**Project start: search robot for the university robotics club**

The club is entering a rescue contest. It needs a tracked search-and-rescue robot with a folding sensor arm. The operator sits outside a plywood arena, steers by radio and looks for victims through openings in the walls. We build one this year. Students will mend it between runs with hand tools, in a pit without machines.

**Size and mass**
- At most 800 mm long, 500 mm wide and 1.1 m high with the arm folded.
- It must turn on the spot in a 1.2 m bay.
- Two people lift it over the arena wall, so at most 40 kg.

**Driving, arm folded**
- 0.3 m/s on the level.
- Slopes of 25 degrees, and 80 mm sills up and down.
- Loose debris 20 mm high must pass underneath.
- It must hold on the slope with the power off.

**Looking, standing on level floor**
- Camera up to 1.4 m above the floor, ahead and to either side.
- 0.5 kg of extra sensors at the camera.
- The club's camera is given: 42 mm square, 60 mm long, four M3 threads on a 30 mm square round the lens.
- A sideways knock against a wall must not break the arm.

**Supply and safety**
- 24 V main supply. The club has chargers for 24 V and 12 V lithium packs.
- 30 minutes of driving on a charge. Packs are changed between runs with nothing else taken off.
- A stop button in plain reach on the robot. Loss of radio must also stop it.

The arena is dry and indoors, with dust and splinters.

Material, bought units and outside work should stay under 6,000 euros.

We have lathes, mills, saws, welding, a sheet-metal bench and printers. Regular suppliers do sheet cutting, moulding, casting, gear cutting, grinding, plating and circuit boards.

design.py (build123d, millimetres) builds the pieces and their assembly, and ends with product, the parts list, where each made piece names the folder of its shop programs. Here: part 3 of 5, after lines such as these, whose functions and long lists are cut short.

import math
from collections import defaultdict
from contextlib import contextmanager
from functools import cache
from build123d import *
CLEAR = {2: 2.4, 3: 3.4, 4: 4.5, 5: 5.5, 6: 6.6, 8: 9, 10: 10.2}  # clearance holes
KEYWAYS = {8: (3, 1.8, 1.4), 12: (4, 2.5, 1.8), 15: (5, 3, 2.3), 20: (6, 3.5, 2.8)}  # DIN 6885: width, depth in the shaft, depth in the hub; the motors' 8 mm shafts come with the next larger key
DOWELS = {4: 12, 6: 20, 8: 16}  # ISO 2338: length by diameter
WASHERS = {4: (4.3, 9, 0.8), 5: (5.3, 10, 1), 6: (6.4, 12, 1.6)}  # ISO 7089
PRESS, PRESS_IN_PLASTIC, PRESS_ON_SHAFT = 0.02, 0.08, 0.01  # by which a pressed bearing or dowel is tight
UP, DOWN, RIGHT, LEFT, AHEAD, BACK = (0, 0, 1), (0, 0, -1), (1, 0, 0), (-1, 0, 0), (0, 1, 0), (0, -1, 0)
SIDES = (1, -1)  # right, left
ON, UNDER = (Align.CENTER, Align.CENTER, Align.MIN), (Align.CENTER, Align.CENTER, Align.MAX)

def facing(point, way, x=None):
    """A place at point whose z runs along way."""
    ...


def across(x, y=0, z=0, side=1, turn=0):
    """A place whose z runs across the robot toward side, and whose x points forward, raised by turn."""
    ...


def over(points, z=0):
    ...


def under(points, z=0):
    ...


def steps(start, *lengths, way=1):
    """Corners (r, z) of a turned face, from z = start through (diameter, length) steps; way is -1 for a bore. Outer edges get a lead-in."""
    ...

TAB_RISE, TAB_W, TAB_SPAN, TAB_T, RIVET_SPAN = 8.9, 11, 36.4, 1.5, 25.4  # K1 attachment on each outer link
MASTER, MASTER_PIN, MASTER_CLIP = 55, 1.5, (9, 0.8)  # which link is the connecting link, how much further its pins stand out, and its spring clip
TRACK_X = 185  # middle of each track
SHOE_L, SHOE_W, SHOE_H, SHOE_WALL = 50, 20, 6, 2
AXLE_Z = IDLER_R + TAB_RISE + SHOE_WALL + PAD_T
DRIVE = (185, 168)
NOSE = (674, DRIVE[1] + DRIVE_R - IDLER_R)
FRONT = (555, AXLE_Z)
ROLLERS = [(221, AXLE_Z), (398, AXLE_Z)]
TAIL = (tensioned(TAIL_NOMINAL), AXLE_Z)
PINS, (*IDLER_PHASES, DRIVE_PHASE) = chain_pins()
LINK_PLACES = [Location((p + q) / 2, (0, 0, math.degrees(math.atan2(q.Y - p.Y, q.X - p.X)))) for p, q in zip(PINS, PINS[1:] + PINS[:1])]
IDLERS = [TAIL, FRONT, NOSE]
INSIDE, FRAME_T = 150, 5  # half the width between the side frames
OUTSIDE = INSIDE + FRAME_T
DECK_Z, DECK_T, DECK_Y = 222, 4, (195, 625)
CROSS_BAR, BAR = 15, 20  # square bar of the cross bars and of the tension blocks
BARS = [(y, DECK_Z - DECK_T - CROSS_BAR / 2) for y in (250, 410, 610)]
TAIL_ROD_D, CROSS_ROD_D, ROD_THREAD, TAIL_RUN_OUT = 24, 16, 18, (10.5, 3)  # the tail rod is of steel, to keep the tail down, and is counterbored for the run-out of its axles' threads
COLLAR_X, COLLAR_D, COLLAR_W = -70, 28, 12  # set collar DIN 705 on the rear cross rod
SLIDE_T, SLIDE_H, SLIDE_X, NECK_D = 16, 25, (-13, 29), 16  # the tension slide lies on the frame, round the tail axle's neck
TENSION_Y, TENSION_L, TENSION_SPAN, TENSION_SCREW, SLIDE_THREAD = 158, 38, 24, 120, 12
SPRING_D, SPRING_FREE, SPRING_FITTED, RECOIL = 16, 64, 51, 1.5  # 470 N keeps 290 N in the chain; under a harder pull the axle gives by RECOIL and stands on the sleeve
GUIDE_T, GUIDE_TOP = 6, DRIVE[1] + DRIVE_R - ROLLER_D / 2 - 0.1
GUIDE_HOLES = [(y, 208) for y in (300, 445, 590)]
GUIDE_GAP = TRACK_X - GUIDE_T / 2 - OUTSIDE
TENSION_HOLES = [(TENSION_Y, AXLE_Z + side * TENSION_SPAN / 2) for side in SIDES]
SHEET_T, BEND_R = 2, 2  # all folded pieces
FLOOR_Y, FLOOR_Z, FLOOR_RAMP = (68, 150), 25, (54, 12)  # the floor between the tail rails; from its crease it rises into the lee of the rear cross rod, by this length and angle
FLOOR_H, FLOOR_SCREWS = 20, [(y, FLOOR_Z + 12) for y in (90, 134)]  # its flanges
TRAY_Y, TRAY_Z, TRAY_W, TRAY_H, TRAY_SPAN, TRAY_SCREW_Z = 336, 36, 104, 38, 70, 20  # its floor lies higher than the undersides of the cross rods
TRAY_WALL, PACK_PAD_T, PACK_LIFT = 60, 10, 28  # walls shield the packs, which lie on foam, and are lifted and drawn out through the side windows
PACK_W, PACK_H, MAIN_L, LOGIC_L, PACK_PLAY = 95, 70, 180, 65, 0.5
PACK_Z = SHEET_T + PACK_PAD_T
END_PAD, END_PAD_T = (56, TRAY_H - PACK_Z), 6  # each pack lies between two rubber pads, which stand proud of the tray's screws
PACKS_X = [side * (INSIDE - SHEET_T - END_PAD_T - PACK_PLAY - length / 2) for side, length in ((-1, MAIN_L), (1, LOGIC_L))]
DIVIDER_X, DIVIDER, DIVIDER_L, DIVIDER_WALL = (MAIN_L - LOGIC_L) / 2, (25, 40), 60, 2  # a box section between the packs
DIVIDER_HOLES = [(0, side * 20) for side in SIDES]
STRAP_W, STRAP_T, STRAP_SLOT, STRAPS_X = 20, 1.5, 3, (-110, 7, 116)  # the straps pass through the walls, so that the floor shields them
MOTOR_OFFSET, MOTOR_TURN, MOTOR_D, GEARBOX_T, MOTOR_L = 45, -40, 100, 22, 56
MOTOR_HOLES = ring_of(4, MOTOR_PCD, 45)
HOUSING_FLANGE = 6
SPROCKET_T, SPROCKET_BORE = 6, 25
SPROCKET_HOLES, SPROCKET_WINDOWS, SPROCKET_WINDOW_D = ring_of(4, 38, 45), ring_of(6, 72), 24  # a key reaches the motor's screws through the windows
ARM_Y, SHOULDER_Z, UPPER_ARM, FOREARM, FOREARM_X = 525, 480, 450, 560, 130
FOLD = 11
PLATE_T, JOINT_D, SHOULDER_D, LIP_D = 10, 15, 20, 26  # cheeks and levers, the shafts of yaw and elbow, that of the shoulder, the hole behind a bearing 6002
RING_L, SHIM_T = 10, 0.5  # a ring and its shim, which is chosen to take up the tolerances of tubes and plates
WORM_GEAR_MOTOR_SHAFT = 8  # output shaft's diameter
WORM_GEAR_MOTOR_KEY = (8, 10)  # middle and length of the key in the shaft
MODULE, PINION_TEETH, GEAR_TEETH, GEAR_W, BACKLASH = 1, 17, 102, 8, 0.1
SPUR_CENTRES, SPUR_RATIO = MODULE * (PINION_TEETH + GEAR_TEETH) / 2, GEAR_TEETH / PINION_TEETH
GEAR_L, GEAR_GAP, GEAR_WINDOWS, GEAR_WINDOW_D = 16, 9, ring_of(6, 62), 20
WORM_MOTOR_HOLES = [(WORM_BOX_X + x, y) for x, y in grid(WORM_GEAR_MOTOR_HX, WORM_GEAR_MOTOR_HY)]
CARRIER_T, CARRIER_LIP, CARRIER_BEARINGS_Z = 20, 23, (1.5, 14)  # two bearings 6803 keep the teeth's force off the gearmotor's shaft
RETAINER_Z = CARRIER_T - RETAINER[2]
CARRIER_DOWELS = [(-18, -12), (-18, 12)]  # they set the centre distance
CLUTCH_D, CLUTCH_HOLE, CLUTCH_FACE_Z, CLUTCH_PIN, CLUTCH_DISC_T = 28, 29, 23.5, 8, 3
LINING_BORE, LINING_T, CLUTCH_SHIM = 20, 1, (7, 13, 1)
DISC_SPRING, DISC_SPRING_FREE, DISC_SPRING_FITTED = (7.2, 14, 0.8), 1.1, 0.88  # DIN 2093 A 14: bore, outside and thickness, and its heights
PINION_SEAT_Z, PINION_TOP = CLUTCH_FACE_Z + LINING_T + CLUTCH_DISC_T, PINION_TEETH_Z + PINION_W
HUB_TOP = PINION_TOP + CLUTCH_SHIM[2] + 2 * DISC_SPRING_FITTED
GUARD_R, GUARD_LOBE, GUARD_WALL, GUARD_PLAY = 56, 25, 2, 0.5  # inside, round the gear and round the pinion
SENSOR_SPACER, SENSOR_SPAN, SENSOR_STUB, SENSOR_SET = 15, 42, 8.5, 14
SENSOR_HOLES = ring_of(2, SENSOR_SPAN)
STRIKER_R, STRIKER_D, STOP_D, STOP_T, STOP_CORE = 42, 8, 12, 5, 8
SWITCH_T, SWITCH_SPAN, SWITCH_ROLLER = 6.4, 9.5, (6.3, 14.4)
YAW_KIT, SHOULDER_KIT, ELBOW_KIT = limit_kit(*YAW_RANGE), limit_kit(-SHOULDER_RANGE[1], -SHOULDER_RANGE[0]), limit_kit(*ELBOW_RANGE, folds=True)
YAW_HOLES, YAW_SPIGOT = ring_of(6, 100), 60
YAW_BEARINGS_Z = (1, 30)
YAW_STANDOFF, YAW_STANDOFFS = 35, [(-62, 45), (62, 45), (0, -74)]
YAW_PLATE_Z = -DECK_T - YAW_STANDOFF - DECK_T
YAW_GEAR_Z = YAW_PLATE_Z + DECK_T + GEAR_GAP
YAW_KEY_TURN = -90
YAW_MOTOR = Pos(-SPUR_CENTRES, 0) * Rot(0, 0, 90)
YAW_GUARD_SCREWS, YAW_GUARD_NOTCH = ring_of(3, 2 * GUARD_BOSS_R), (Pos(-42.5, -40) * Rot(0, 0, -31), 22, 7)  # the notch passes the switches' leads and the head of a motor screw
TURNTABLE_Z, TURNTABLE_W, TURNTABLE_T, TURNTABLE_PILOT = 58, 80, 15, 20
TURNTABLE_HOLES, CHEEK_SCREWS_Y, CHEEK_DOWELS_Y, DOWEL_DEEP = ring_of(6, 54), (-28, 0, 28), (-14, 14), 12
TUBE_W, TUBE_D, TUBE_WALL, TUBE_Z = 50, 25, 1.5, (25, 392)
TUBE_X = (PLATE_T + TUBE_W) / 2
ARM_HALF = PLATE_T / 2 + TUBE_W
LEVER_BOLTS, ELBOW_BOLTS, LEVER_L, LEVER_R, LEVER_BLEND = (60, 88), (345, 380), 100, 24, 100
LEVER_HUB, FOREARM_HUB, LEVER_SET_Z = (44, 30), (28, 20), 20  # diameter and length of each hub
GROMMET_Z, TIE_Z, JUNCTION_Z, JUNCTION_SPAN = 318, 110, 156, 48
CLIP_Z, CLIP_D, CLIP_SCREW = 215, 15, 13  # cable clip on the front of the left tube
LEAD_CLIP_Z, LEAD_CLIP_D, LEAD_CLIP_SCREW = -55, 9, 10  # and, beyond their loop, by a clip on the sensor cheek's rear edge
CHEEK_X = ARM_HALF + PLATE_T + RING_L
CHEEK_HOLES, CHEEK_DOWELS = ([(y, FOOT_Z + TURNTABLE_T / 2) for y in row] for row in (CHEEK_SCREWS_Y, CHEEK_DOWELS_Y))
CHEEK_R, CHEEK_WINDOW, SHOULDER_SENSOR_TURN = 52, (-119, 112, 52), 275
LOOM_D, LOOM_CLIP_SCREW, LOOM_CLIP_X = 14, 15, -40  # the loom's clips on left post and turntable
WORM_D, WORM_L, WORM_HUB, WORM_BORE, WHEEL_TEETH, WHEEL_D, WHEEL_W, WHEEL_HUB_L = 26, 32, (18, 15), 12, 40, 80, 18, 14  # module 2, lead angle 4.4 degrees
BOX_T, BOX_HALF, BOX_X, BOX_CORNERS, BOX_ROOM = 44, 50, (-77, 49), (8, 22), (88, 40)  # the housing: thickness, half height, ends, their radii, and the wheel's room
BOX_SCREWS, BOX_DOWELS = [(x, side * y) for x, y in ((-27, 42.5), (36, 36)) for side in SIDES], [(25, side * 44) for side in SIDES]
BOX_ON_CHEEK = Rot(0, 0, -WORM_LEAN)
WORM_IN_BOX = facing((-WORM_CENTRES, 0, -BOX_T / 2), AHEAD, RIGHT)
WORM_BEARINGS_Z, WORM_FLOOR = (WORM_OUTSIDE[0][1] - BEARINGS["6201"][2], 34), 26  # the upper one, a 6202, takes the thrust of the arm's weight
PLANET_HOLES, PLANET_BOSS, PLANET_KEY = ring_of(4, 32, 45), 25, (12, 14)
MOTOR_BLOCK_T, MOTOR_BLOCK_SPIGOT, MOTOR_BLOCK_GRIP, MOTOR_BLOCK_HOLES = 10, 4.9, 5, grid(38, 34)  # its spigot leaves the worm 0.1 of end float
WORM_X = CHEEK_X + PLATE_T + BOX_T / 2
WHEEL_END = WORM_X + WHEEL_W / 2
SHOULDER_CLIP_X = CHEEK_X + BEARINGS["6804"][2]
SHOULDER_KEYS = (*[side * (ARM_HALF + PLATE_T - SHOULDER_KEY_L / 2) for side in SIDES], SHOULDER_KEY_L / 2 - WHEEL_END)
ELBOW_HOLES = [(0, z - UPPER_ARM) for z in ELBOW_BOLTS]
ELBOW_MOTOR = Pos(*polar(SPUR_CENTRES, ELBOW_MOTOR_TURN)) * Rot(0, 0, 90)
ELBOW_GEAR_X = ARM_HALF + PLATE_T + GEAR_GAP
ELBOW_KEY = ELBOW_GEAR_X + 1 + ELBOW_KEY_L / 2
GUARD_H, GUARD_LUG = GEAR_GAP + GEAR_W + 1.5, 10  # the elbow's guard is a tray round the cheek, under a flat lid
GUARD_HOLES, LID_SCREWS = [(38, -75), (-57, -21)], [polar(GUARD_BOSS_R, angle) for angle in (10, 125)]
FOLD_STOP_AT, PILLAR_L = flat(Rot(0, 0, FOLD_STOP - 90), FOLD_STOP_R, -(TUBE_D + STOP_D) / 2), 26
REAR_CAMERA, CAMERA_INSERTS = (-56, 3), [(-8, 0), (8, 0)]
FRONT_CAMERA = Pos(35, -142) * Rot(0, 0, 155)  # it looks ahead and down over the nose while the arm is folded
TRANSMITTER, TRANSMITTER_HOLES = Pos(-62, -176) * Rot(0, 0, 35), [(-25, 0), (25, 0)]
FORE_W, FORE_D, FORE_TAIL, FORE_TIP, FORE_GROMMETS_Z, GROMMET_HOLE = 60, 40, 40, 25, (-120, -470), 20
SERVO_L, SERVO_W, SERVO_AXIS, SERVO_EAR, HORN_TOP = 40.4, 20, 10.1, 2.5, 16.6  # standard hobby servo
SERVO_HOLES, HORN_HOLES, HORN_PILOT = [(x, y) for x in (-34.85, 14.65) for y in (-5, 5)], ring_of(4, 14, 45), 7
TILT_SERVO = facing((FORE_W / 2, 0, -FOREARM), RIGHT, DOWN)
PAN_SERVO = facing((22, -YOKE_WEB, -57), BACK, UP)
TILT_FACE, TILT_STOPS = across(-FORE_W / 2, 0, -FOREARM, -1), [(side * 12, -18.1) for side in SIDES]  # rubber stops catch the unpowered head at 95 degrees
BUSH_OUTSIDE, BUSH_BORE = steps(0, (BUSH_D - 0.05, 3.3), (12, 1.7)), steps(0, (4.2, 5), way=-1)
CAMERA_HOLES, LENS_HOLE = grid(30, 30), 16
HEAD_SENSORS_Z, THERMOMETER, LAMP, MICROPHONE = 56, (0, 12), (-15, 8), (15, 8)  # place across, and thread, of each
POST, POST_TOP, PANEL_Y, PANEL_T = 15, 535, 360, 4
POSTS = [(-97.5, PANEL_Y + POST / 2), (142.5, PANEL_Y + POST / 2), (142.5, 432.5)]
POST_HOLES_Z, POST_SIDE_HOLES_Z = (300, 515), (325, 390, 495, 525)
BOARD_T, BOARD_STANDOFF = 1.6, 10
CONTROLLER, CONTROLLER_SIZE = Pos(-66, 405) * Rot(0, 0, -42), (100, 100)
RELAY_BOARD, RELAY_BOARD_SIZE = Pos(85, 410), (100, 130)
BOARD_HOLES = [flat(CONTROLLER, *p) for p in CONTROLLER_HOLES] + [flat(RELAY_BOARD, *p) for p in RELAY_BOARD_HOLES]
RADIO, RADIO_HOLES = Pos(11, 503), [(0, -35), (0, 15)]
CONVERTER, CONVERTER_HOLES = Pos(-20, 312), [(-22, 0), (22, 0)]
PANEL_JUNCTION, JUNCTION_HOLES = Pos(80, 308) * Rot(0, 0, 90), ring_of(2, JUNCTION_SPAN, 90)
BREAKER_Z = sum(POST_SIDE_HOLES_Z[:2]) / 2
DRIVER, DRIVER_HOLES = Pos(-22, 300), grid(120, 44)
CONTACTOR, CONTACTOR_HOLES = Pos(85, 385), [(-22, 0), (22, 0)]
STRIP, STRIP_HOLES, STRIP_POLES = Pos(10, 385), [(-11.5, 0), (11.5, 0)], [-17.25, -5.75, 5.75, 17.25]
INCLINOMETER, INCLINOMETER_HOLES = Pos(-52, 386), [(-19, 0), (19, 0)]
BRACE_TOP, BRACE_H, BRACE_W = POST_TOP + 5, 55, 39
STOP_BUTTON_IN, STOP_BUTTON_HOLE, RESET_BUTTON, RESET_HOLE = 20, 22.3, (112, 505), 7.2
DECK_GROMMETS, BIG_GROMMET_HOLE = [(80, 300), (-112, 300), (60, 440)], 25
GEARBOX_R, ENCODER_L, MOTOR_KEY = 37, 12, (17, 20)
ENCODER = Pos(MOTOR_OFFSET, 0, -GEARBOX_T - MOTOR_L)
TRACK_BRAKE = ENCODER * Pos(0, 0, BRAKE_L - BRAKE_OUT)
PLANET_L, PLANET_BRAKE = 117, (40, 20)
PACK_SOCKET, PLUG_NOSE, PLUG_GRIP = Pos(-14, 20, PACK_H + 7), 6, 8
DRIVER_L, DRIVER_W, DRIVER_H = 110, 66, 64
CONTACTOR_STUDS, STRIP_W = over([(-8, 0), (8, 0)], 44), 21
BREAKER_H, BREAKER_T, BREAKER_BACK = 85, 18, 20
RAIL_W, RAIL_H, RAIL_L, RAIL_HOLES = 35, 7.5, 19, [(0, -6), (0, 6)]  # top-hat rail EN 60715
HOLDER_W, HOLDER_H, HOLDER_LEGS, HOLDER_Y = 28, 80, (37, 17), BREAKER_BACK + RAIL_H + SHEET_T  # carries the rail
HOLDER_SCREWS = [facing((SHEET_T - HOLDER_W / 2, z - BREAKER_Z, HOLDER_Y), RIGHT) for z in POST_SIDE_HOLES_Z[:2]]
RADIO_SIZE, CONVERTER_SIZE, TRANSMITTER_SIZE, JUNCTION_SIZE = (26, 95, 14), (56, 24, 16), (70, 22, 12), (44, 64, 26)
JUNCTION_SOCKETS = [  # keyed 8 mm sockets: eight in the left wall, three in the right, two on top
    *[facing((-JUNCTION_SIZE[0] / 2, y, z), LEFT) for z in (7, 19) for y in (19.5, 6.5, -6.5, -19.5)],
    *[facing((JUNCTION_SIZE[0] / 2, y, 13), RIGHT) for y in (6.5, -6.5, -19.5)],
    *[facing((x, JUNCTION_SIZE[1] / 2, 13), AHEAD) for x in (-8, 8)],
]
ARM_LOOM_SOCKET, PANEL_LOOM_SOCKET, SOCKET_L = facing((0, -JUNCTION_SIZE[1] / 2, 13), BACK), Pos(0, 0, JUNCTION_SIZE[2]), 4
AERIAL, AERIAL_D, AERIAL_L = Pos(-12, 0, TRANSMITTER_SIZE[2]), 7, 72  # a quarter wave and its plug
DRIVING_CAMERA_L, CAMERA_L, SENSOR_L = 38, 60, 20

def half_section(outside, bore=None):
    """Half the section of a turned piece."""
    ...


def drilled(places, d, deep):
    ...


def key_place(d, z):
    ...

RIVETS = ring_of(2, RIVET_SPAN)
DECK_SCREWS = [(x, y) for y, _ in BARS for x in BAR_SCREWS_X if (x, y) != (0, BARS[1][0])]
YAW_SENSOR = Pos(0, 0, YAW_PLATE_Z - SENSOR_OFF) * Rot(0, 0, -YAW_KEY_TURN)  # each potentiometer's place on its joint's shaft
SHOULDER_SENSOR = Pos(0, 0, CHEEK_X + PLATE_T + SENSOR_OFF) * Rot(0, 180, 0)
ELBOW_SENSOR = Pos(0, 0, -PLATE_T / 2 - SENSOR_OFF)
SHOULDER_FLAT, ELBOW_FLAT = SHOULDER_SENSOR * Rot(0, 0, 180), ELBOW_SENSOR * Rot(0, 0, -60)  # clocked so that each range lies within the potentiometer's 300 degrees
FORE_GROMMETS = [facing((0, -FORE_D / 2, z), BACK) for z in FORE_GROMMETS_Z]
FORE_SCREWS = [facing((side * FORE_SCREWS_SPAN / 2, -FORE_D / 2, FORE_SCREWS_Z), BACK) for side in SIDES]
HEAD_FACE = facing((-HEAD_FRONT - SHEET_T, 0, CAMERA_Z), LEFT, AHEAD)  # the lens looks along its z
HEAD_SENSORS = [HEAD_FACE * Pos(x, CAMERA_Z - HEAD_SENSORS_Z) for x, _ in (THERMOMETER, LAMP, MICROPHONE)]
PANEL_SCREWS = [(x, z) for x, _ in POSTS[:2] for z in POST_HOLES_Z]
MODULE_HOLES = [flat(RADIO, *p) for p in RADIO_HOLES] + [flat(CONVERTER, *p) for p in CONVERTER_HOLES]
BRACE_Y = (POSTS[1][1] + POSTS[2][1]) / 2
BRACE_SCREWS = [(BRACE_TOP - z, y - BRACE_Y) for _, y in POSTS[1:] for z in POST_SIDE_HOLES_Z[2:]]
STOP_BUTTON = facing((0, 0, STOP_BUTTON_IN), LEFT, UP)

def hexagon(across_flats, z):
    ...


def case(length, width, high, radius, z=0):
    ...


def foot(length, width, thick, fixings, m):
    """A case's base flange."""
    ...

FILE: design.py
def keyed(connector, inset=0):
    """Section of a pack's connector, whose minus end is chamfered."""
    with BuildSketch() as section:
        Rectangle(connector[0] - 2 * inset, connector[1] - 2 * inset)
        chamfer(section.vertices().group_by(Axis.X)[0], 0.3 * (connector[1] - 2 * inset))
    return section.sketch


def make_battery(length, connector):
    with BuildPart() as pack:
        Box(length, PACK_W, PACK_H, align=ON)
        fillet(pack.edges(), 4)
        extrude(PACK_SOCKET * keyed(connector), PACK_H - PACK_SOCKET.position.Z)
        extrude(PACK_SOCKET * keyed(connector, 0.8), -PLUG_NOSE, mode=Mode.SUBTRACT)
    return pack.part


def make_pack_plug(connector):
    with BuildPart() as body:
        extrude(keyed(connector), PLUG_GRIP)
        extrude(keyed(connector, 0.8 - PRESS), -PLUG_NOSE)
    return body.part


def make_inclinometer():
    with BuildPart() as unit:
        extrude(*foot(46, 22, 2, INCLINOMETER_HOLES, 3))
        extrude(*case(28, 22, 12, 3))
    return unit.part


def make_track_driver():
    with BuildPart() as driver:
        extrude(*foot(132, DRIVER_W, 3, DRIVER_HOLES, 4))
        extrude(*case(DRIVER_L, DRIVER_W, DRIVER_H, 2))
        with Locations((0, -DRIVER_W / 2, 3)):
            with GridLocations(10, 1, 10, 1):
                Box(6, 16, DRIVER_H, align=ON, mode=Mode.SUBTRACT)  # between the cooling fins
        with Locations((0, 10, DRIVER_H)):
            Box(90, 12, 8, align=ON)  # terminals
    return driver.part


def make_contactor():
    with BuildPart() as contactor:
        extrude(*foot(56, 20, 3, CONTACTOR_HOLES, 4))
        extrude(*case(32, 32, 36, 4))
        with Locations(*CONTACTOR_STUDS):
            Cylinder(3, 8, align=UNDER)
    return contactor.part


def make_terminal_strip():
    with BuildPart() as strip:
        Box(43, 8, 2.5, align=ON)
        with Locations(*[(x, 0) for x in STRIP_POLES]):
            Box(10.5, STRIP_W, 10.2, align=ON)
            with GridLocations(1, 10.8, 1, 2):
                Cylinder(3.85, 17.5, align=ON)
        with Locations(*over(STRIP_HOLES, 2.5)):
            Cylinder(3.1, 15, align=ON, mode=Mode.SUBTRACT)
        drilled(over(STRIP_HOLES, 2.5), 3.6, 2.5)
    return strip.part


def make_breaker():
    with BuildPart() as breaker:
        with BuildSketch():
            Rectangle(50, BREAKER_H)
            with Locations((-34, 0)):
                Rectangle(18, 45)
            with Locations((BREAKER_BACK, 0)):  # recess and claws for the rail
                Rectangle(1, RAIL_W, align=(Align.MIN, Align.CENTER), mode=Mode.SUBTRACT)
                Rectangle(RAIL_H, RAIL_W - 1.4, align=(Align.MIN, Align.CENTER), mode=Mode.SUBTRACT)
        extrude(amount=BREAKER_T)
        with Locations(Pos(-46, 5, BREAKER_T / 2) * Rot(0, 0, -30)):
            Box(12, 5, 12)  # toggle
        drilled(over([(x, y) for x in (-12, 12) for y in (-24, 24)], BREAKER_T), 5, 2)  # rivets
    return breaker.part


def make_rail():
    with BuildPart() as rail:
        with BuildSketch(Plane.YZ):
            Rectangle(27, RAIL_H, align=(Align.CENTER, Align.MIN))
            with Locations((0, RAIL_H - 0.5)):
                Rectangle(RAIL_W, 1)
            with Locations((0, 1)):
                Rectangle(25, RAIL_H, align=(Align.CENTER, Align.MIN), mode=Mode.SUBTRACT)
        extrude(amount=RAIL_L / 2, both=True)
        drilled(over(RAIL_HOLES, 1), CLEAR[3], 1)
    return rail.part


def make_stop_button():
    with BuildPart() as body:
        revolve(half_section(steps(-13, (22, 13), (29.5, 11))), Axis.Z)
        drilled([Pos(0, 0, 11)], 18.3, 6)
    return body.part


def make_stop_head():
    with BuildPart() as head:
        revolve(half_section(steps(10.2, (18, 9.8), (40, 19))), Axis.Z)
        with Locations((0, 0, 9)):
            Sphere(30, mode=Mode.INTERSECT)
    return head.part


def make_reset_button():
    with BuildPart() as button:
        revolve(half_section(steps(-PANEL_T - 10, (9.5, 10), (7, PANEL_T + 3), (4, 5))), Axis.Z)
        with Locations((0, 0, -PANEL_T - 10)):
            Box(6, 0.6, 5.1, align=UNDER)  # tags
    return button.part


def make_stop_contacts():
    with BuildPart() as contacts:
        extrude(*case(29.5, 29.5, -6, 2, -13))
        with Locations((0, 0, -19)):
            Box(9.7, 38, 28, align=UNDER)
    return contacts.part


def module(size, fixings):
    """A small cased unit with M3 inserts in its back."""
    with BuildPart() as unit:
        extrude(*case(*size, 3))
        fillet(unit.faces().sort_by(Axis.Z)[-1].edges(), 1.5)
        drilled(under(fixings), 3, 6)
    return unit.part


def make_radio():
    with BuildPart() as radio:
        add(module(RADIO_SIZE, RADIO_HOLES))
        with Locations(facing((0, 37, RADIO_SIZE[2] / 2), LEFT)):
            Cylinder(4.5, 60, align=ON)  # aerial
            Cylinder(3.5, 132, align=ON)
    return radio.part


def make_converter():
    return module(CONVERTER_SIZE, CONVERTER_HOLES)


def make_transmitter():
    return module(TRANSMITTER_SIZE, TRANSMITTER_HOLES)


def make_aerial():
    with BuildPart() as aerial:
        extrude(hexagon(8, 0), 8)  # SMA plug
        Cylinder(AERIAL_D / 2, AERIAL_L, align=ON)
        fillet(aerial.edges().sort_by(Axis.Z)[-1], 2)
    return aerial.part


def make_junction_box(loom_socket):
    with BuildPart() as box:
        extrude(*case(*JUNCTION_SIZE, 3))
        with Locations(*JUNCTION_SOCKETS):
            Cylinder(4, SOCKET_L, align=ON)
        with Locations(loom_socket):
            Cylinder(10, SOCKET_L, align=ON)
        drilled(over(JUNCTION_HOLES, JUNCTION_SIZE[2]), 7, JUNCTION_SIZE[2] - 2)
        drilled(over(JUNCTION_HOLES, 2), CLEAR[3], 2)
    return box.part


@cache
def make_driving_camera():
    with BuildPart() as camera:
        extrude(*case(28, 28, DRIVING_CAMERA_L, 3))
        with Locations(facing((-14, 0, DRIVING_CAMERA_L / 2), LEFT)):
            Cylinder(8, 12, align=ON)
        drilled([facing((-26, 0, DRIVING_CAMERA_L / 2), LEFT)], 12, 1.5)
        drilled(under(CAMERA_INSERTS), 3, 8)
    return camera.part


def make_head_camera():
    with BuildPart() as camera:
        extrude(*case(42, 42, -CAMERA_L, 8))
        fillet(camera.faces().sort_by(Axis.Z)[0].edges(), 5)
        Cylinder(7, 12, align=ON)  # lens
        drilled([Pos(0, 0, 12)], 10, 1)
        drilled(over(CAMERA_HOLES), 3, 6)
    return camera.part


def make_head_sensor(d):
    """A threaded barrel whose collar lies behind the bracket."""
    with BuildPart() as barrel:
        revolve(half_section(steps(-SHEET_T - SENSOR_L, (d + 2, SENSOR_L), (d, 8))), Axis.Z)
        drilled([Pos(0, 0, 8 - SHEET_T)], d - 3, 1)
    return barrel.part


# ================================================================ where each piece sits, and the order in which it goes in
AT, BODIES, JOINS, ORDER = defaultdict(list), defaultdict(list), [], []
OPEN_STEPS = [ORDER]
FLIP = Rot(180, 0, 0)


def copy(name, at, body="frame"):
    AT[name].append(at)
    BODIES[body].append(f"{name}-{len(AT[name])}")
    return BODIES[body][-1]


def world(at, way=UP):
    """A way in a place's own axes, as the robot stands."""
    return [round(c, 6) + 0 for c in (at * Pos(way)).position - at.position]


def put(copies, way, travel):
    OPEN_STEPS[-1].append({"put": copies, "from": list(way), "travel": travel})


def fit(name, places, body="frame", way=UP, travel=40):
    """Copies of a piece, each of which comes in along that way of its own."""
    copies, by_way = [copy(name, at, body) for at in places], defaultdict(list)
    for one, at in zip(copies, places):
        by_way[tuple(world(at, way))].append(one)
    for direction, together in by_way.items():
        put(together, direction, travel)
    return copies


def screws(kind, m, length, places, body="frame", washer=False):
    """Screws without a lock nut are set with medium-strength thread locker."""
    if washer:
        fit(f"Washer M{m}", places, body, travel=10)
        places = [at * Pos(0, 0, WASHERS[m][2]) for at in places]
    return fit(f"{kind} screw M{m}x{length}", places, body, travel=length + 5)


def tapping_screws(d, length, places, body="frame"):
    return fit(f"Tapping screw {d}x{length}", places, body, travel=length + 5)


def unit(at, parts, way=UP, travel=40):
    """The fixed and the moving part of a bought unit, as (name, turn or shift, body)."""
    copies = [copy(name, at * shift, body) for name, shift, body in parts]
    put(copies, world(at, way), travel)
    return copies


def bearing(number, at, seat, outer_body, inner_body, way=UP, travel=40):
    """Only one ring of a bearing is tight: the outer, if a seat is named."""
    outer, inner = unit(at, [(f"Bearing {number} outer", Pos(), outer_body), (f"Bearing {number} inner", Pos(), inner_body)], way, travel)
    JOINS.extend([[outer, seat, "press"]] if seat else [])
    return inner


def lay(copies, how):
    OPEN_STEPS[-1].append({"put": copies, "in_place": how})


@contextmanager
def bench(name, way, travel):
    """What is fitted inside is built aside, and goes in as one."""
    OPEN_STEPS.append([])
    yield
    inside = OPEN_STEPS.pop()
    OPEN_STEPS[-1].append({"group": name, "steps": inside})
    put([f"@{name}"], way, travel)


def on(place, points, z=0):
    return [place * at for at in over(points, z)]


def behind(place, points, z=0):
    return [place * at for at in under(points, z)]


def grommets(name, places, wall, body):
    JOINS.extend([one, wall, "snap"] for one in fit(name, places, body, travel=10))


def rubber_stops(places, body, screw):
    fit("Stop sleeve", places, body, travel=10)
    fit("Rubber stop", places, body, travel=10)
    screws("Button", 5, screw, [at * Pos(0, 0, STOP_T) for at in places], body)


def limit_stops(face, kit, body, screw):
    fit("Limit switch", [face * kit[0][0]], body, travel=10)
    fit("Limit switch", [face * kit[0][1]], body, DOWN, 10)
    screws("Cap", 2, 10, on(face, kit[1], SWITCH_T), body)
    rubber_stops(on(face, kit[2]), body, screw)


def dowels(d, places, seat, body, way=UP):
    """They are tight in the seat, and a slip fit in what they locate."""
    JOINS.extend([one, seat, "press"] for one in fit(f"Dowel {d}x{DOWELS[d]}", places, body, way, DOWELS[d] + 5))


def joint_sensor(name, fixed, turning, body, moved, screw=25):
    fit("Sensor spacer", on(fixed, SENSOR_HOLES, SHEET_T), body, DOWN, 20)
    with bench(f"{name} sensor", world(fixed, DOWN), 30):
        fit("Sensor plate", [fixed], body)
        unit(fixed, [("Potentiometer", Pos(), body), ("Potentiometer shaft", fixed.inverse() * turning, moved)], DOWN, 25)
        fit("Potentiometer nut", [fixed * Pos(0, 0, SHEET_T)], body, travel=20)
    screws("Cap", 3, screw, behind(fixed, SENSOR_HOLES), body)
    screws("Set", 3, 6, [turning * facing((0, JOINT_D / 2, SENSOR_SET), AHEAD)], moved)


def spur_drive(name, face, motor, thick, gear_turn, screw, body):
    """Gearmotor behind a plate, and its pinion in mesh with a gear whose keyway stands at gear_turn."""
    toward = math.degrees(math.atan2(motor.position.Y, motor.position.X))
    turn = toward + 180 + 180 / PINION_TEETH + (toward - gear_turn) * SPUR_RATIO
    seat, turning = face * motor * Pos(0, 0, -thick - CARRIER_T), f"{name} pinion"
    shaft = face * Pos(motor.position) * Pos(0, 0, -thick - CARRIER_T) * Rot(0, 0, math.remainder(turn, 360 / PINION_TEETH))
    with bench(f"{name} gearmotor", world(seat, DOWN), 40):
        hub, = fit("Clutch hub", [shaft], turning)
        fit("Bearing retainer", [seat * Pos(0, 0, RETAINER_Z)], body, DOWN, 25)
        upper = bearing("6803", seat * Pos(0, 0, CARRIER_BEARINGS_Z[1]), None, body, turning, DOWN, 25)
        fit("Carrier sleeve", [shaft], body, DOWN, 20)
        lower = bearing("6803", seat * Pos(0, 0, CARRIER_BEARINGS_Z[0]), None, body, turning, DOWN, 10)
        JOINS.extend([ring, hub, "press"] for ring in (upper, lower))
        carrier, = fit("Pinion carrier", [seat], body, DOWN, 25)
        dowels(4, on(seat, CARRIER_DOWELS, CARRIER_T + DECK_T - DOWELS[4]), carrier, body)
        JOINS.append([*fit("Clutch lining", [shaft * Pos(0, 0, CLUTCH_FACE_Z)], turning), hub, "glue"])
        with bench(f"{name} pinion and disc", world(seat), 40):
            JOINS.append([*fit("Pinion", [shaft], turning), *fit("Clutch disc", [shaft * Pos(0, 0, CLUTCH_FACE_Z + LINING_T)], turning, DOWN, 10), "glue"])
        fit("Clutch shim", [shaft * Pos(0, 0, PINION_TOP)], turning, travel=10)
        fit("Disc spring", [shaft * Pos(0, 0, HUB_TOP - DISC_SPRING_FITTED) * FLIP], turning, DOWN, 10)
        fit("Disc spring", [shaft * Pos(0, 0, HUB_TOP - DISC_SPRING_FITTED)], turning, travel=10)
        screws("Button", 4, 10, [shaft * Pos(0, 0, HUB_TOP)], turning, washer=True)  # it seats on the hub's end with 2 N m; a slipping pinion drags its washer with 0.5 N m at most
        with bench(f"{name} motor", world(seat, DOWN), 25):
            unit(seat, [*[(f"Worm gearmotor{part}", Pos(), body) for part in ("", " can", " tags")], ("Worm gearmotor shaft", seat.inverse() * shaft, turning)])
            fit("Key 3x10", [shaft * key_place(WORM_GEAR_MOTOR_SHAFT, WORM_GEAR_MOTOR_KEY[0])], turning, travel=10)
    screws("Cap", 4, screw, on(face * motor, WORM_MOTOR_HOLES), body, washer=thick < PLATE_T)


def shimmed_ring(at, ring, shim, body, travel, shim_first=False):
    """A spacer ring against a bearing's inner ring, with a shim at its other end."""
    parts = [(shim, SHIM_T), (ring, RING_L - SHIM_T)][::1 if shim_first else -1]
    for (name, _), z in zip(parts, (0, parts[0][1])):
        fit(name, [at * Pos(0, 0, z)], body, travel=travel)


def spur_gear(name, at, body):
    with bench(f"{name} gear", world(at, DOWN if name == "yaw" else UP), 40):
        JOINS.append([*fit("Spur gear", [at], body), *fit("Striker", [at * Pos(0, STRIKER_R, -GEAR_W)], body, DOWN, 12), "press"])


# ---------------------------------------------------------------- frame
SIDE_NAMES = {1: "right", -1: "left"}
WHEELS = [("tail idler", TAIL), ("front idler", FRONT), ("nose idler", NOSE), ("rear roller", ROLLERS[0]), ("front roller", ROLLERS[1])]
TRAY = Pos(0, TRAY_Y, TRAY_Z)
PACKS = [TRAY * Pos(x, 0, PACK_Z) for x in PACKS_X]

fit("Side frame", [across(-OUTSIDE)])
fit("Cross bar", [Pos(0, *p) for p in BARS], way=RIGHT)
fit("Cross rod", [across(0, *p) for _, p in WHEELS[1:]])
COLLAR = across(COLLAR_X, *ROLLERS[0], turn=180)
fit("Collar", [COLLAR], travel=INSIDE - COLLAR_X + COLLAR_W)
screws("Set", 6, 8, [COLLAR * facing((CROSS_ROD_D / 2 + 8, 0, 0), RIGHT)])
fit("Side frame", [across(INSIDE)])
for side in SIDES:
    screws("Cap", 6, 20, [across(side * OUTSIDE, *p, side) for p in BARS])
    fit("Stub axle", [across(side * OUTSIDE, *p, side) for _, p in WHEELS[1:]], travel=25)
fit("Tail rod", [across(0, *TAIL)], way=LEFT, travel=60)
with bench("tray", DOWN, 80):
    tray, = fit("Battery tray", [TRAY])
    between = TRAY * Pos(DIVIDER_X, 0)
    divider, = fit("Divider", [between * Pos(0, 0, SHEET_T)], travel=TRAY_WALL)
    for x, y in DIVIDER_HOLES:
        OPEN_STEPS[-1].append({"put": [copy("Lock nut M4", between * Pos(x, y, SHEET_T + DIVIDER_WALL))], "path": [[0, math.copysign(18, y), 0], [0, 0, TRAY_WALL]]})
    screws("Button", 4, 10, behind(between, DIVIDER_HOLES))
    JOINS.append([*fit("Battery pad", [TRAY * Pos(0, 0, SHEET_T)], travel=TRAY_WALL), tray, "glue"])
    for wall, x, way in ((tray, 0, SHEET_T - INSIDE), (divider, DIVIDER_X, DIVIDER[0] / 2)):
        JOINS.extend([pad, wall, "glue"] for pad in fit("End pad", [TRAY * across(x + side * way, 0, PACK_Z + END_PAD[1] / 2, side) for side in SIDES], travel=10))
screws("Button", 5, 8, [TRAY * across(side * (INSIDE - SHEET_T), k * TRAY_SPAN / 2, TRAY_SCREW_Z, -side) for side in SIDES for k in SIDES], washer=True)

# ---------------------------------------------------------------- running gear
TRACK_MOTORS, CHAIN_COUPLES = {}, []
for side, word in SIDE_NAMES.items():
    outward, drive, number = (side, 0, 0), f"{word} drive", len(TRACK_MOTORS) + 1
    motor = TRACK_MOTORS[side] = across(side * INSIDE, *DRIVE, side, MOTOR_TURN)
    housing, hub = motor * Pos(0, 0, FRAME_T), across(side * OUTSIDE, *DRIVE, side, DRIVE_PHASE)
    with bench(f"{word} motor", (-side, 0, 0), 35):
        unit(motor, [("Track motor", Pos(), "frame"), ("Track brake", TRACK_BRAKE, "frame"), ("Track encoder", ENCODER, "frame"), ("Track motor shaft", Rot(0, 0, side * (DRIVE_PHASE - MOTOR_TURN)), drive)])
        fit("Key 4x20", [hub * Pos(0, 0, -FRAME_T) * key_place(12, MOTOR_KEY[0])], drive, travel=10)
    with bench(f"{word} drive housing", outward, 40):
        fit("Drive housing", [housing])
        rings = [bearing("6804", housing * Pos(0, 0, z), None, "frame", drive) for z in (2, 9)]
        fit("Bore circlip 32", [housing * Pos(0, 0, 16)])
        shaft, = fit("Drive shaft", [hub], drive)
        JOINS.extend([ring, shaft, "press"] for ring in rings)
        fit("Shaft circlip 20", [hub * Pos(0, 0, 0.8)], drive, DOWN)
    screws("Cap", 5, 20, on(housing, MOTOR_HOLES, HOUSING_FLANGE))
    sprocket, = fit("Drive sprocket", [hub * Pos(0, 0, GUIDE_GAP)], drive)
    screws("Button", 5, 12, on(hub, SPROCKET_HOLES, GUIDE_GAP + SPROCKET_T), drive)

    # once the chain is closed, the two nuts are run up until the recoil sleeve has its end play, and are locked together
    tail, line = across(side * OUTSIDE, *TAIL, side), facing((side * (OUTSIDE + BAR / 2), 0, AXLE_Z), AHEAD)
    slide_end, spring_end = TAIL[0] + SLIDE_X[1], TENSION_Y - BAR / 2 - SPRING_FITTED
    with bench(f"{word} tensioner", outward, 50):
        fit("Tension slide", [tail])
        fit("Tension screw", [line * Pos(0, 0, slide_end - SLIDE_THREAD + TENSION_SCREW)], travel=20)
        for name, y in (("Nut M6", slide_end), ("Nut M6", spring_end - 12), ("Nut M6", spring_end - 6.8), ("Washer 6x18", spring_end - 1.6), ("Track spring", spring_end), ("Recoil sleeve", spring_end)):
            fit(name, [line * Pos(0, 0, y)], travel=TENSION_SCREW)
        fit("Tension block", [across(side * OUTSIDE, TENSION_Y, AXLE_Z, side)], way=RIGHT)
    fit("Tail axle", [tail])
    screws("Button", 5, 12, [across(side * INSIDE, *p, -side) for p in TENSION_HOLES])
    fit("Skid spacer", [across(side * (OUTSIDE + BAR), *p, side) for p in TENSION_HOLES])
    fit("Track skid", [across(side * TRACK_X - GUIDE_T / 2)], way=(0, 0, side))
    screws("Button", 5, 25, [across(side * (TRACK_X + GUIDE_T / 2), *p, side) for p in TENSION_HOLES], washer=True)
    fit("Guide spacer", [across(side * OUTSIDE, *p, side) for p in GUIDE_HOLES])
    fit("Track guide", [across(side * TRACK_X - GUIDE_T / 2)], way=(0, 0, side))
    screws("Cap", 5, 40, [across(side * (TRACK_X + GUIDE_T / 2), *p, side) for p in GUIDE_HOLES], washer=True)

    for (name, centre), phase in zip(WHEELS, IDLER_PHASES + [0] * len(ROLLERS)):
        body, at = f"{word} {name}", across(side * TRACK_X, *centre, side, phase)
        with bench(body, outward, 40):
            wheel, = fit("Idler" if centre in IDLERS else "Road roller", [at], body)
            for z in (-8, 0):
                bearing("6001", at * Pos(0, 0, z), wheel, body, "frame")
            fit("Bore circlip 28", [at * Pos(0, 0, 8)], body)
        fit("Washer 5x15", [at * Pos(0, 0, 8)])
        screws("Button", 5, 12, [at * Pos(0, 0, 9)])
        CHAIN_COUPLES.append({"follows": body, "drive": drive, "between": [wheel, sprocket], "belt": f"Chain-{number}"})

    loop = across(side * TRACK_X)
    # the riveted shoes go on the open chain on the bench; the connecting link closes it round the sprockets, and only then takes its shoe, which is screwed
    chain = copy("Chain", loop)
    lay([chain], "wound")
    shoes = [loop * link * facing((0, -TAB_RISE, 0), BACK, UP) for link in LINK_PLACES[1::2]]
    shoes.append(shoes.pop(MASTER // 2))
    channels = fit("Track shoe", shoes, travel=10)
    for k, rivet in enumerate(fit("Rivet", [at for shoe in shoes[:-1] for at in on(shoe, RIVETS, SHOE_WALL)], travel=10)):
        JOINS.extend([[rivet, channels[k // 2], "stake"], [rivet, chain, "stake"]])
    fit("Thin nut M4", behind(shoes[-1], RIVETS, -TAB_T), travel=10)
    screws("Button", 4, 6, on(shoes[-1], RIVETS, SHOE_WALL))
    JOINS.extend([pad, shoe, "glue"] for pad, shoe in zip(fit("Track pad", [at * Pos(0, 0, SHOE_WALL) for at in shoes], travel=10), channels))
fit("Tail floor", [Pos(0, 0, FLOOR_Z)], way=DOWN)
screws("Button", 5, 8, [across(side * (INSIDE - SHEET_T), *p, -side) for side in SIDES for p in FLOOR_SCREWS], washer=True)

# ---------------------------------------------------------------- deck with the yaw joint
DECK = Pos(0, 0, DECK_Z)
YAW = DECK * Pos(0, ARM_Y)
SPINDLE, YAW_FACE = YAW * Rot(0, 0, YAW_KEY_TURN), YAW * Pos(0, 0, YAW_PLATE_Z + DECK_T)

with bench("deck", UP, 120):
    fit("Deck", [DECK * Pos(0, 0, -DECK_T)])
    with bench("yaw bearing", UP, 60):
        seat, = fit("Yaw housing", [YAW])
        bearing("6005", YAW * Pos(0, 0, YAW_BEARINGS_Z[0]), seat, "frame", "turret", travel=50)
        fit("Yaw sleeve", [YAW * Pos(0, 0, YAW_BEARINGS_Z[0] + 12)], "turret")
        bearing("6005", YAW * Pos(0, 0, YAW_BEARINGS_Z[1]), seat, "frame", "turret")
        fit("Bore circlip 47", [YAW * Pos(0, 0, YAW_BEARINGS_Z[1] + 12)])
        fit("Yaw spindle", [SPINDLE], "turret", travel=110)
        fit("Shaft circlip 25", [SPINDLE * Pos(0, 0, YAW_BEARINGS_Z[0] - 1.2)], "turret", DOWN, 60)
    screws("Button", 6, 12, behind(YAW, YAW_HOLES, -DECK_T))
    fit("Key 5x14", [SPINDLE * key_place(JOINT_D, YAW_GEAR_Z + GEAR_L / 2)], "turret", travel=10)
    spur_gear("yaw", SPINDLE * Pos(0, 0, YAW_GEAR_Z), "turret")
    fit("Shaft circlip 15", [SPINDLE * Pos(0, 0, YAW_GEAR_Z - 1)], "turret", DOWN)
    fit("Standoff M5x35", on(YAW_FACE, YAW_STANDOFFS), way=DOWN)
    screws("Button", 5, 12, on(YAW, YAW_STANDOFFS))
    with bench("yaw drive", DOWN, 40):
        JOINS.append([*fit("Yaw plate", [YAW_FACE * Pos(0, 0, -DECK_T)]), *fit("Yaw bush", [YAW_FACE * Pos(0, 0, -DECK_T)]), "press"])
        spur_drive("yaw", YAW_FACE, YAW_MOTOR, DECK_T, YAW_KEY_TURN, 30, "frame")
        limit_stops(YAW_FACE, YAW_KIT, "frame", 16)
        fit("Lock nut M5", behind(YAW_FACE, YAW_KIT[2], -DECK_T), travel=10)
        fit("Yaw guard", [YAW_FACE])
        tapping_screws(2.9, 13, behind(YAW_FACE, YAW_GUARD_SCREWS, -DECK_T))
    screws("Button", 5, 12, behind(YAW_FACE, YAW_STANDOFFS, -DECK_T))
    joint_sensor("yaw", SPINDLE * YAW_SENSOR, SPINDLE * YAW_SENSOR, "frame", "turret", 20)

    fit("Post", on(DECK, POSTS))
    screws("Cap", 6, 25, behind(DECK, POSTS, -DECK_T))
    grommets("Deck grommet", on(DECK, DECK_GROMMETS), "Deck-1", "frame")
    fit("Track driver", [DECK * DRIVER])
    fit("Contactor", [DECK * CONTACTOR])
    screws("Button", 4, 8, on(DECK * DRIVER, DRIVER_HOLES, 3) + on(DECK * CONTACTOR, CONTACTOR_HOLES, 3))
    fit("Terminal strip", [DECK * STRIP])
    fit("Inclinometer", [DECK * INCLINOMETER])
    screws("Button", 3, 8, on(DECK * STRIP, STRIP_HOLES, 2.5) + on(DECK * INCLINOMETER, INCLINOMETER_HOLES, 2))
screws("Button", 5, 12, on(DECK, DECK_SCREWS))
fit("Turntable", [YAW * Pos(0, 0, TURNTABLE_Z)], "turret")
screws("Cap", 6, 25, on(YAW, TURNTABLE_HOLES, TURNTABLE_Z + TURNTABLE_T), "turret", washer=True)
TURRET_CLIP = YAW * facing((LOOM_CLIP_X, -TURNTABLE_W / 2, TURNTABLE_Z + TURNTABLE_T / 2), BACK, DOWN)
fit("Loom clip", [TURRET_CLIP], "turret", travel=10)
screws("Button", 4, 10, [TURRET_CLIP * Pos(0, LOOM_CLIP_SCREW, 3)], "turret")

# ---------------------------------------------------------------- upper arm between its cheeks
ARM = Pos(0, ARM_Y, SHOULDER_Z)
TUBES = {side: ARM * Rot(0, 0, 90 - side * 90) * Pos(TUBE_X, 0) for side in SIDES}
SHOULDER_SHAFT, ELBOW_SHAFT = ARM * across(0, turn=90), ARM * across(0, 0, UPPER_ARM, turn=FOLD - 90)
INNER_CHEEK, OUTER_CHEEK, WING = (ARM * across(x, 0, UPPER_ARM) for x in (-PLATE_T / 2, ARM_HALF, -ARM_HALF - SHEET_T))
DRIVE_CHEEK, SENSOR_CHEEK = ARM * across(-CHEEK_X - PLATE_T), ARM * across(CHEEK_X)
ELBOW_FACE, SHOULDER_FACE = OUTER_CHEEK * Pos(0, 0, PLATE_T), SENSOR_CHEEK * FLIP
WORM_HOUSING = DRIVE_CHEEK * BOX_ON_CHEEK
WORM = WORM_HOUSING * WORM_IN_BOX
MOTOR_BLOCK = WORM * Pos(0, 0, BOX_HALF)
SHOULDER_MOTOR = MOTOR_BLOCK * Pos(0, 0, MOTOR_BLOCK_T) * FLIP
SHOULDER_POT = SENSOR_CHEEK * Rot(0, 0, SHOULDER_SENSOR_TURN) * Pos(0, 0, -CHEEK_X) * SHOULDER_SENSOR
ELBOW_POT = ARM * across(0, 0, UPPER_ARM, turn=-90) * ELBOW_SENSOR
DRIVING_CAMERA, VIDEO = INNER_CHEEK * Pos(*REAR_CAMERA) * FLIP, WING * TRANSMITTER * Pos(0, 0, SHEET_T)
LOOKOUT = WING * FRONT_CAMERA * Pos(0, 0, SHEET_T)
ARM_JUNCTION = ARM * facing((-TUBE_X, -TUBE_D / 2, JUNCTION_Z), BACK, RIGHT)
CLIP = ARM * facing((-TUBE_X, TUBE_D / 2, CLIP_Z), AHEAD, LEFT)
LEAD_CLIP = ARM * facing((CHEEK_X + PLATE_T / 2 - LEAD_CLIP_SCREW, -TURNTABLE_W / 2, LEAD_CLIP_Z), BACK, DOWN)


def arm_tube(side):
    fit(f"{SIDE_NAMES[side].title()} tube", [TUBES[side]], "upper arm", RIGHT)
    fit("Crush sleeve", [TUBES[side] * across(TUBE_WALL - TUBE_W / 2, 0, z) for z in LEVER_BOLTS + ELBOW_BOLTS], "upper arm", travel=55)


with bench("arm", UP, 30):
    arm_tube(1)
    fit("Arm spacer", [ARM * across(-PLATE_T / 2, turn=90)], "upper arm", DOWN)
    with bench("inner cheek", LEFT, 20):
        seat, = fit("Inner cheek", [INNER_CHEEK], "upper arm")
        bearing("6002", INNER_CHEEK * Pos(0, 0, 1), seat, "upper arm", "forearm")
        fit("Rear camera", [DRIVING_CAMERA], "upper arm")
        screws("Cap", 3, 16, behind(DRIVING_CAMERA, CAMERA_INSERTS, -PLATE_T), "upper arm")
    arm_tube(-1)
    grommets("Tube grommet", [TUBES[-1] * facing((0, TUBE_D / 2, GROMMET_Z), AHEAD)], "Left tube-1", "upper arm")
    with bench("wing", LEFT, 90):
        fit("Wing plate", [WING], "upper arm")
        unit(VIDEO, [("Video transmitter", Pos(), "upper arm"), ("Video aerial", AERIAL, "upper arm")])
        screws("Button", 3, 6, behind(VIDEO, TRANSMITTER_HOLES, -SHEET_T), "upper arm")
        fit("Front camera", [LOOKOUT], "upper arm")
        screws("Button", 3, 8, behind(LOOKOUT, CAMERA_INSERTS, -SHEET_T), "upper arm")
    fit("Elbow shaft", [ELBOW_SHAFT], "forearm", travel=25)
    with bench("outer cheek", RIGHT, 90):
        seat, = fit("Outer cheek", [OUTER_CHEEK], "upper arm")
        bearing("6002", OUTER_CHEEK, seat, "upper arm", "forearm", DOWN)
        spur_drive("elbow", ELBOW_FACE, ELBOW_MOTOR, PLATE_T, FOLD - 90, 35, "upper arm")
        limit_stops(ELBOW_FACE, ELBOW_KIT, "upper arm", 12)
    screws("Cap", 6, 130, on(ELBOW_FACE, ELBOW_HOLES), "upper arm")
    fit("Lock nut M6", behind(WING, ELBOW_HOLES), "upper arm")
    shimmed_ring(ELBOW_SHAFT * Pos(0, 0, ELBOW_GEAR_X - RING_L), "Spacer ring", "Shim", "forearm", 50)
    fit("Key 5x32", [ELBOW_SHAFT * key_place(JOINT_D, ELBOW_KEY)], "forearm", travel=10)
    fit("Elbow guard", [ELBOW_FACE], "upper arm", travel=60)
    spur_gear("elbow", ELBOW_SHAFT * Pos(0, 0, ELBOW_GEAR_X), "forearm")
    fit("Guard lid", [ELBOW_FACE * Pos(0, 0, GUARD_H)], "upper arm")
    screws("Button", 4, 30, on(ELBOW_FACE, GUARD_HOLES, GUARD_H + GUARD_WALL), "upper arm")
    tapping_screws(2.9, 13, on(ELBOW_FACE, LID_SCREWS, GUARD_H + GUARD_WALL), "upper arm")
    fit("Stop pillar", on(ELBOW_FACE, [FOLD_STOP_AT]), "upper arm")
    rubber_stops(on(ELBOW_FACE, [FOLD_STOP_AT], PILLAR_L), "upper arm", 40)
    joint_sensor("elbow", ELBOW_POT, ELBOW_SHAFT * ELBOW_FLAT, "upper arm", "forearm")
    fit("Junction box", [ARM_JUNCTION], "upper arm")
    tapping_screws(2.9, 6.5, on(ARM_JUNCTION, JUNCTION_HOLES, 2), "upper arm")
    fit("Cable clip", [CLIP], "upper arm")
    tapping_screws(2.9, 6.5, [CLIP * Pos(0, CLIP_SCREW, 3)], "upper arm")
    lay([copy("Cable tie", ARM * Pos(0, 0, TIE_Z), "upper arm")], "tied")
    JOINS.append(["Cable tie-1", "Right tube-1", "tie"])

    SHOULDER_KEY_SEATS = [SHOULDER_SHAFT * Rot(0, 0, 180) * key_place(SHOULDER_D, z) for z in SHOULDER_KEYS]
    LEVERS = [ARM * across(side * (ARM_HALF + PLATE_T), side=-side, turn=90) for side in SIDES]  # their hubs face each other
    with bench("shoulder shaft", RIGHT, 230):
        fit("Shoulder shaft", [SHOULDER_SHAFT], "upper arm")
        fit("Key 6x32", SHOULDER_KEY_SEATS[:2], "upper arm", travel=10)
    fit("Lever", LEVERS[1:], "upper arm", DOWN, 90)
    with bench("right lever", RIGHT, 65):
        JOINS.append([*fit("Lever", LEVERS[:1], "upper arm"), *fit("Striker", [SHOULDER_SHAFT * Pos(STRIKER_R, 0, ARM_HALF + 2)], "upper arm"), "press"])
    screws("Cap", 6, 140, behind(SHOULDER_SHAFT, [(x, 0) for x in LEVER_BOLTS], -ARM_HALF - PLATE_T), "upper arm")
    fit("Lock nut M6", on(SHOULDER_SHAFT, [(x, 0) for x in LEVER_BOLTS], ARM_HALF + PLATE_T), "upper arm")
    screws("Set", 5, 10, [at * facing((KEYWAYS[SHOULDER_D][1] - KEYWAYS[SHOULDER_D][0] - SHOULDER_D / 2 - 10, 0, LEVER_SET_Z), LEFT) for at in LEVERS], "upper arm")
    for side in SIDES:
        shimmed_ring(ARM * across(side * (ARM_HALF + PLATE_T), side=side), "Shoulder ring", "Shoulder shim", "upper arm", 65, shim_first=True)
    with bench("sensor cheek", RIGHT, 35):
        seat, = fit("Sensor cheek", [SENSOR_CHEEK], "turret")
        bearing("6804", SENSOR_CHEEK, seat, "turret", "upper arm", DOWN)
        limit_stops(SHOULDER_FACE, SHOULDER_KIT, "turret", 12)
        fit("Lead clip", [LEAD_CLIP], "turret", travel=10)
        screws("Button", 3, 10, [LEAD_CLIP * Pos(0, LEAD_CLIP_SCREW, 3)], "turret")
    fit("Shaft circlip 20", [SHOULDER_SHAFT * Pos(0, 0, SHOULDER_CLIP_X)], "upper arm")
    joint_sensor("shoulder", SHOULDER_POT, SHOULDER_SHAFT * SHOULDER_FLAT, "turret", "upper arm")
    with bench("drive cheek", LEFT, 60):
        seat, = fit("Drive cheek", [DRIVE_CHEEK], "turret")
        bearing("6904", DRIVE_CHEEK * Pos(0, 0, 1), seat, "turret", "upper arm")
        dowels(6, on(WORM_HOUSING, BOX_DOWELS, PLATE_T - DOWELS[6]), seat, "turret", DOWN)
    OPEN_STEPS[-1].append({"put": [copy("Key 6x32", SHOULDER_KEY_SEATS[2], "upper arm")], "path": [[0, 0, -4], [-40, 0, 0]]})
    fit("Worm wheel", [ARM * across(-WORM_X, side=-1, turn=-90)], "upper arm")
    fit("Shaft circlip 20", [ARM * across(-WHEEL_END, side=-1)], "upper arm")
    with bench("worm housing", LEFT, 50):
        fit("Worm housing", [WORM_HOUSING], "turret")
        bearing("6201", WORM * Pos(0, 0, WORM_BEARINGS_Z[0]), None, "turret", "worm", travel=100)
    screws("Cap", 5, 55, behind(WORM_HOUSING, BOX_SCREWS, -BOX_T), "turret", washer=True)
    with bench("worm", world(WORM), 100):  # it is screwed in past the wheel's teeth
        shaft, = fit("Worm shaft", [WORM], "worm")
        JOINS.append([bearing("6202", WORM * Pos(0, 0, WORM_BEARINGS_Z[1]), None, "turret", "worm"), shaft, "press"])
        fit("Key 4x25", [WORM * key_place(WORM_BORE, 0)], "worm", travel=10)
        fit("Worm", [WORM], "worm", DOWN, 65)
    with bench("shoulder motor", world(WORM), 30):
        unit(SHOULDER_MOTOR, [("Shoulder motor", Pos(), "turret"), ("Shoulder brake", Pos(0, 0, -PLANET_L), "turret"), ("Shoulder motor shaft", Pos(), "worm")])
        fit("Key 3x14", [SHOULDER_MOTOR * key_place(8, PLANET_KEY[0])], "worm", travel=10)
        fit("Motor block", [MOTOR_BLOCK], "turret", DOWN)
        screws("Cap", 4, 12, on(SHOULDER_MOTOR, PLANET_HOLES, MOTOR_BLOCK_GRIP), "turret")
    screws("Cap", 4, 20, on(MOTOR_BLOCK, MOTOR_BLOCK_HOLES, MOTOR_BLOCK_T), "turret")
dowels(6, behind(DRIVE_CHEEK, CHEEK_DOWELS, DOWELS[6]) + on(SENSOR_CHEEK, CHEEK_DOWELS, PLATE_T - DOWELS[6]), "Turntable-1", "turret")
screws("Cap", 6, 25, behind(DRIVE_CHEEK, CHEEK_HOLES) + on(SENSOR_CHEEK, CHEEK_HOLES, PLATE_T), "turret")

# ---------------------------------------------------------------- forearm and head
FORE = ARM * Pos(FOREARM_X, 0, UPPER_ARM) * Rot(FOLD, 0, 0)
YOKE = FORE * Pos(0, 0, -FOREARM)
TILT, PAN = FORE * TILT_SERVO, YOKE * PAN_SERVO
HEAD = PAN * Pos(0, 0, HORN_TOP)
LENS = HEAD * HEAD_FACE
HEAD_SENSOR_NAMES = {"Thermometer": THERMOMETER[1], "Lamp": LAMP[1], "Microphone": MICROPHONE[1]}
FORE_BOLTS = [(x, 0) for x in LEVER_BOLTS]
FORE_INSIDE = FOREARM_X - FORE_W / 2
FORE_HUB_END = FORE_INSIDE - PLATE_T + FOREARM_HUB[1]


def servo(at, body, moved):
    unit(at, [("Servo", Pos(), body), ("Servo horn", Pos(), moved)])
    tapping_screws(3.5, 9.5, on(at, SERVO_HOLES, SERVO_EAR), body)


with bench("forearm", RIGHT, 80):
    fit("Forearm", [FORE], "forearm")
    fit("Forearm sleeve", on(ELBOW_SHAFT, FORE_BOLTS, FORE_INSIDE + TUBE_WALL), "forearm", travel=65)
    fit("Forearm lever", [ELBOW_SHAFT * Pos(0, 0, FORE_INSIDE - PLATE_T)], "forearm", DOWN)
    screws("Cap", 6, 70, on(ELBOW_SHAFT, FORE_BOLTS, FORE_INSIDE + FORE_W), "forearm", washer=True)
    JOINS.append([*fit("Tube plug", [FORE * Pos(0, 0, FORE_TAIL)], "forearm"), "Forearm-1", "press"])
    grommets("Forearm grommet", [FORE * at for at in FORE_GROMMETS], "Forearm-1", "forearm")
    tapping_screws(3.5, 9.5, [FORE * at for at in FORE_SCREWS], "forearm")
    BUSH = FORE * TILT_FACE
    fit("Lock nut M5", behind(BUSH, TILT_STOPS, -TUBE_WALL), "forearm", BACK, 60)
    rubber_stops(on(BUSH, TILT_STOPS), "forearm", 16)
    fit("Lock nut M4", [BUSH * Pos(0, 0, -TUBE_WALL) * FLIP], "forearm", travel=70)
    servo(TILT, "forearm", "yoke")
    with bench("head", world(FORE, DOWN), 60):
        fit("Tilt yoke", [YOKE], "yoke")
        servo(PAN, "yoke", "head")
        fit("Head bracket", [HEAD], "head")
        screws("Button", 3, 5, on(HEAD, HORN_HOLES, SHEET_T), "head")
        fit("Head camera", [LENS * Pos(0, 0, -SHEET_T)], "head", DOWN, 80)
        screws("Button", 3, 6, on(LENS, CAMERA_HOLES), "head")
        for (name, d), at in zip(HEAD_SENSOR_NAMES.items(), HEAD_SENSORS):
            fit(name, [HEAD * at], "head", DOWN, 15)
            fit(f"Panel nut M{d}", [HEAD * at], "head", travel=15)
    screws("Button", 3, 5, on(TILT, HORN_HOLES, HORN_TOP + SHEET_T), "yoke")
    fit("Pivot bush", [BUSH], "forearm", travel=10)
    screws("Button", 4, 14, [BUSH * Pos(0, 0, BUSH_OUTSIDE[-1][1])], "forearm")
fit("Washer 6x18", [ELBOW_SHAFT * Pos(0, 0, FORE_HUB_END)], "forearm", travel=70)
fit("Button screw M6x12", [ELBOW_SHAFT * Pos(0, 0, FORE_HUB_END + 1.6)], "forearm", travel=75)

# ---------------------------------------------------------------- panel
PANEL = facing((0, PANEL_Y, 0), BACK, RIGHT)
PANEL_FACE, POST_SIDE = PANEL * Pos(0, 0, PANEL_T), across(POSTS[1][0] + POST / 2)
BOARDS = PANEL_FACE * Pos(0, 0, BOARD_STANDOFF)
BREAKER = POST_SIDE * Pos(POSTS[2][1], BREAKER_Z, (HOLDER_W - BREAKER_T) / 2)
HOLDER = BREAKER * facing((HOLDER_Y, 0, BREAKER_T / 2), LEFT, UP)
BRACE = facing((POSTS[1][0] + POST / 2 + SHEET_T, BRACE_Y, BRACE_TOP), LEFT, DOWN)
BUTTON, RESET = BRACE * STOP_BUTTON, PANEL_FACE * Pos(*RESET_BUTTON)
LOOM_CLIP = facing((POSTS[0][0] - POST / 2, POSTS[0][1] + LOOM_CLIP_SCREW, POST_SIDE_HOLES_Z[1]), LEFT, DOWN)  # it keeps the yaw loop inboard of the track

fit("Loom clip", [LOOM_CLIP], travel=10)
screws("Button", 4, 10, [LOOM_CLIP * Pos(0, LOOM_CLIP_SCREW, 3)])
with bench("panel", UP, 300):
    fit("Panel", [PANEL])
    fit("Standoff M3x10", on(PANEL_FACE, BOARD_HOLES))
    fit("Radio", [PANEL_FACE * RADIO])
    fit("Servo converter", [PANEL_FACE * CONVERTER])
    screws("Button", 3, 8, behind(PANEL, BOARD_HOLES + MODULE_HOLES))
    fit("Controller", [BOARDS * CONTROLLER])
    fit("Relay board", [BOARDS * RELAY_BOARD])
    fit("Panel junction box", [PANEL_FACE * PANEL_JUNCTION])
    screws("Button", 3, 6, on(BOARDS, BOARD_HOLES, BOARD_T))
    screws("Button", 3, 10, on(PANEL_FACE * PANEL_JUNCTION, JUNCTION_HOLES, 2))
    fit("Lock nut M3", behind(PANEL * PANEL_JUNCTION, JUNCTION_HOLES), travel=10)
    fit("Reset button", [RESET], way=DOWN, travel=20)
    fit("Reset button nut", [RESET], travel=15)
screws("Button", 4, 14, on(PANEL_FACE, PANEL_SCREWS), washer=True)
with bench("brace", RIGHT, 50):
    fit("Post brace", [BRACE])
    unit(BUTTON, [("Stop button", Pos(), "frame"), ("Stop button head", Pos(), "frame")])
    fit("Stop button nut", [BUTTON * Pos(0, 0, -SHEET_T) * FLIP], travel=60)
    fit("Stop button contacts", [BUTTON], way=DOWN, travel=45)
screws("Button", 4, 8, behind(BRACE, BRACE_SCREWS))
with bench("breaker holder", RIGHT, 30):
    fit("Breaker holder", [HOLDER])
    rail, = fit("Rail", [HOLDER * Pos(0, 0, SHEET_T)])
    screws("Button", 3, 8, on(HOLDER, RAIL_HOLES, SHEET_T + 1))
    fit("Lock nut M3", behind(HOLDER, RAIL_HOLES), travel=10)
screws("Button", 4, 8, [HOLDER * at for at in HOLDER_SCREWS])
JOINS.append([*fit("Breaker", [BREAKER], way=LEFT, travel=25), rail, "snap"])

# ---------------------------------------------------------------- batteries, which are changed with nothing else taken off
batteries = [copy(name, at) for name, at in zip(("Main battery", "Logic battery"), PACKS)]
ORDER.extend({"put": [battery], "path": [[0, 0, PACK_LIFT], [side * 2 * TRACK_X, 0, 0]]} for battery, side in zip(batteries, (-1, 1)))
for x, battery in zip(STRAPS_X, batteries[:1] + batteries):
    strap = copy("Battery strap", TRAY * Pos(x, 0))
    lay([strap], "threaded")
    JOINS.append([strap, battery, "tie"])
for name, at, battery in zip(("Main plug", "Logic plug"), PACKS, batteries):
    JOINS.append([*fit(name, [at * PACK_SOCKET], travel=10), battery, "press"])
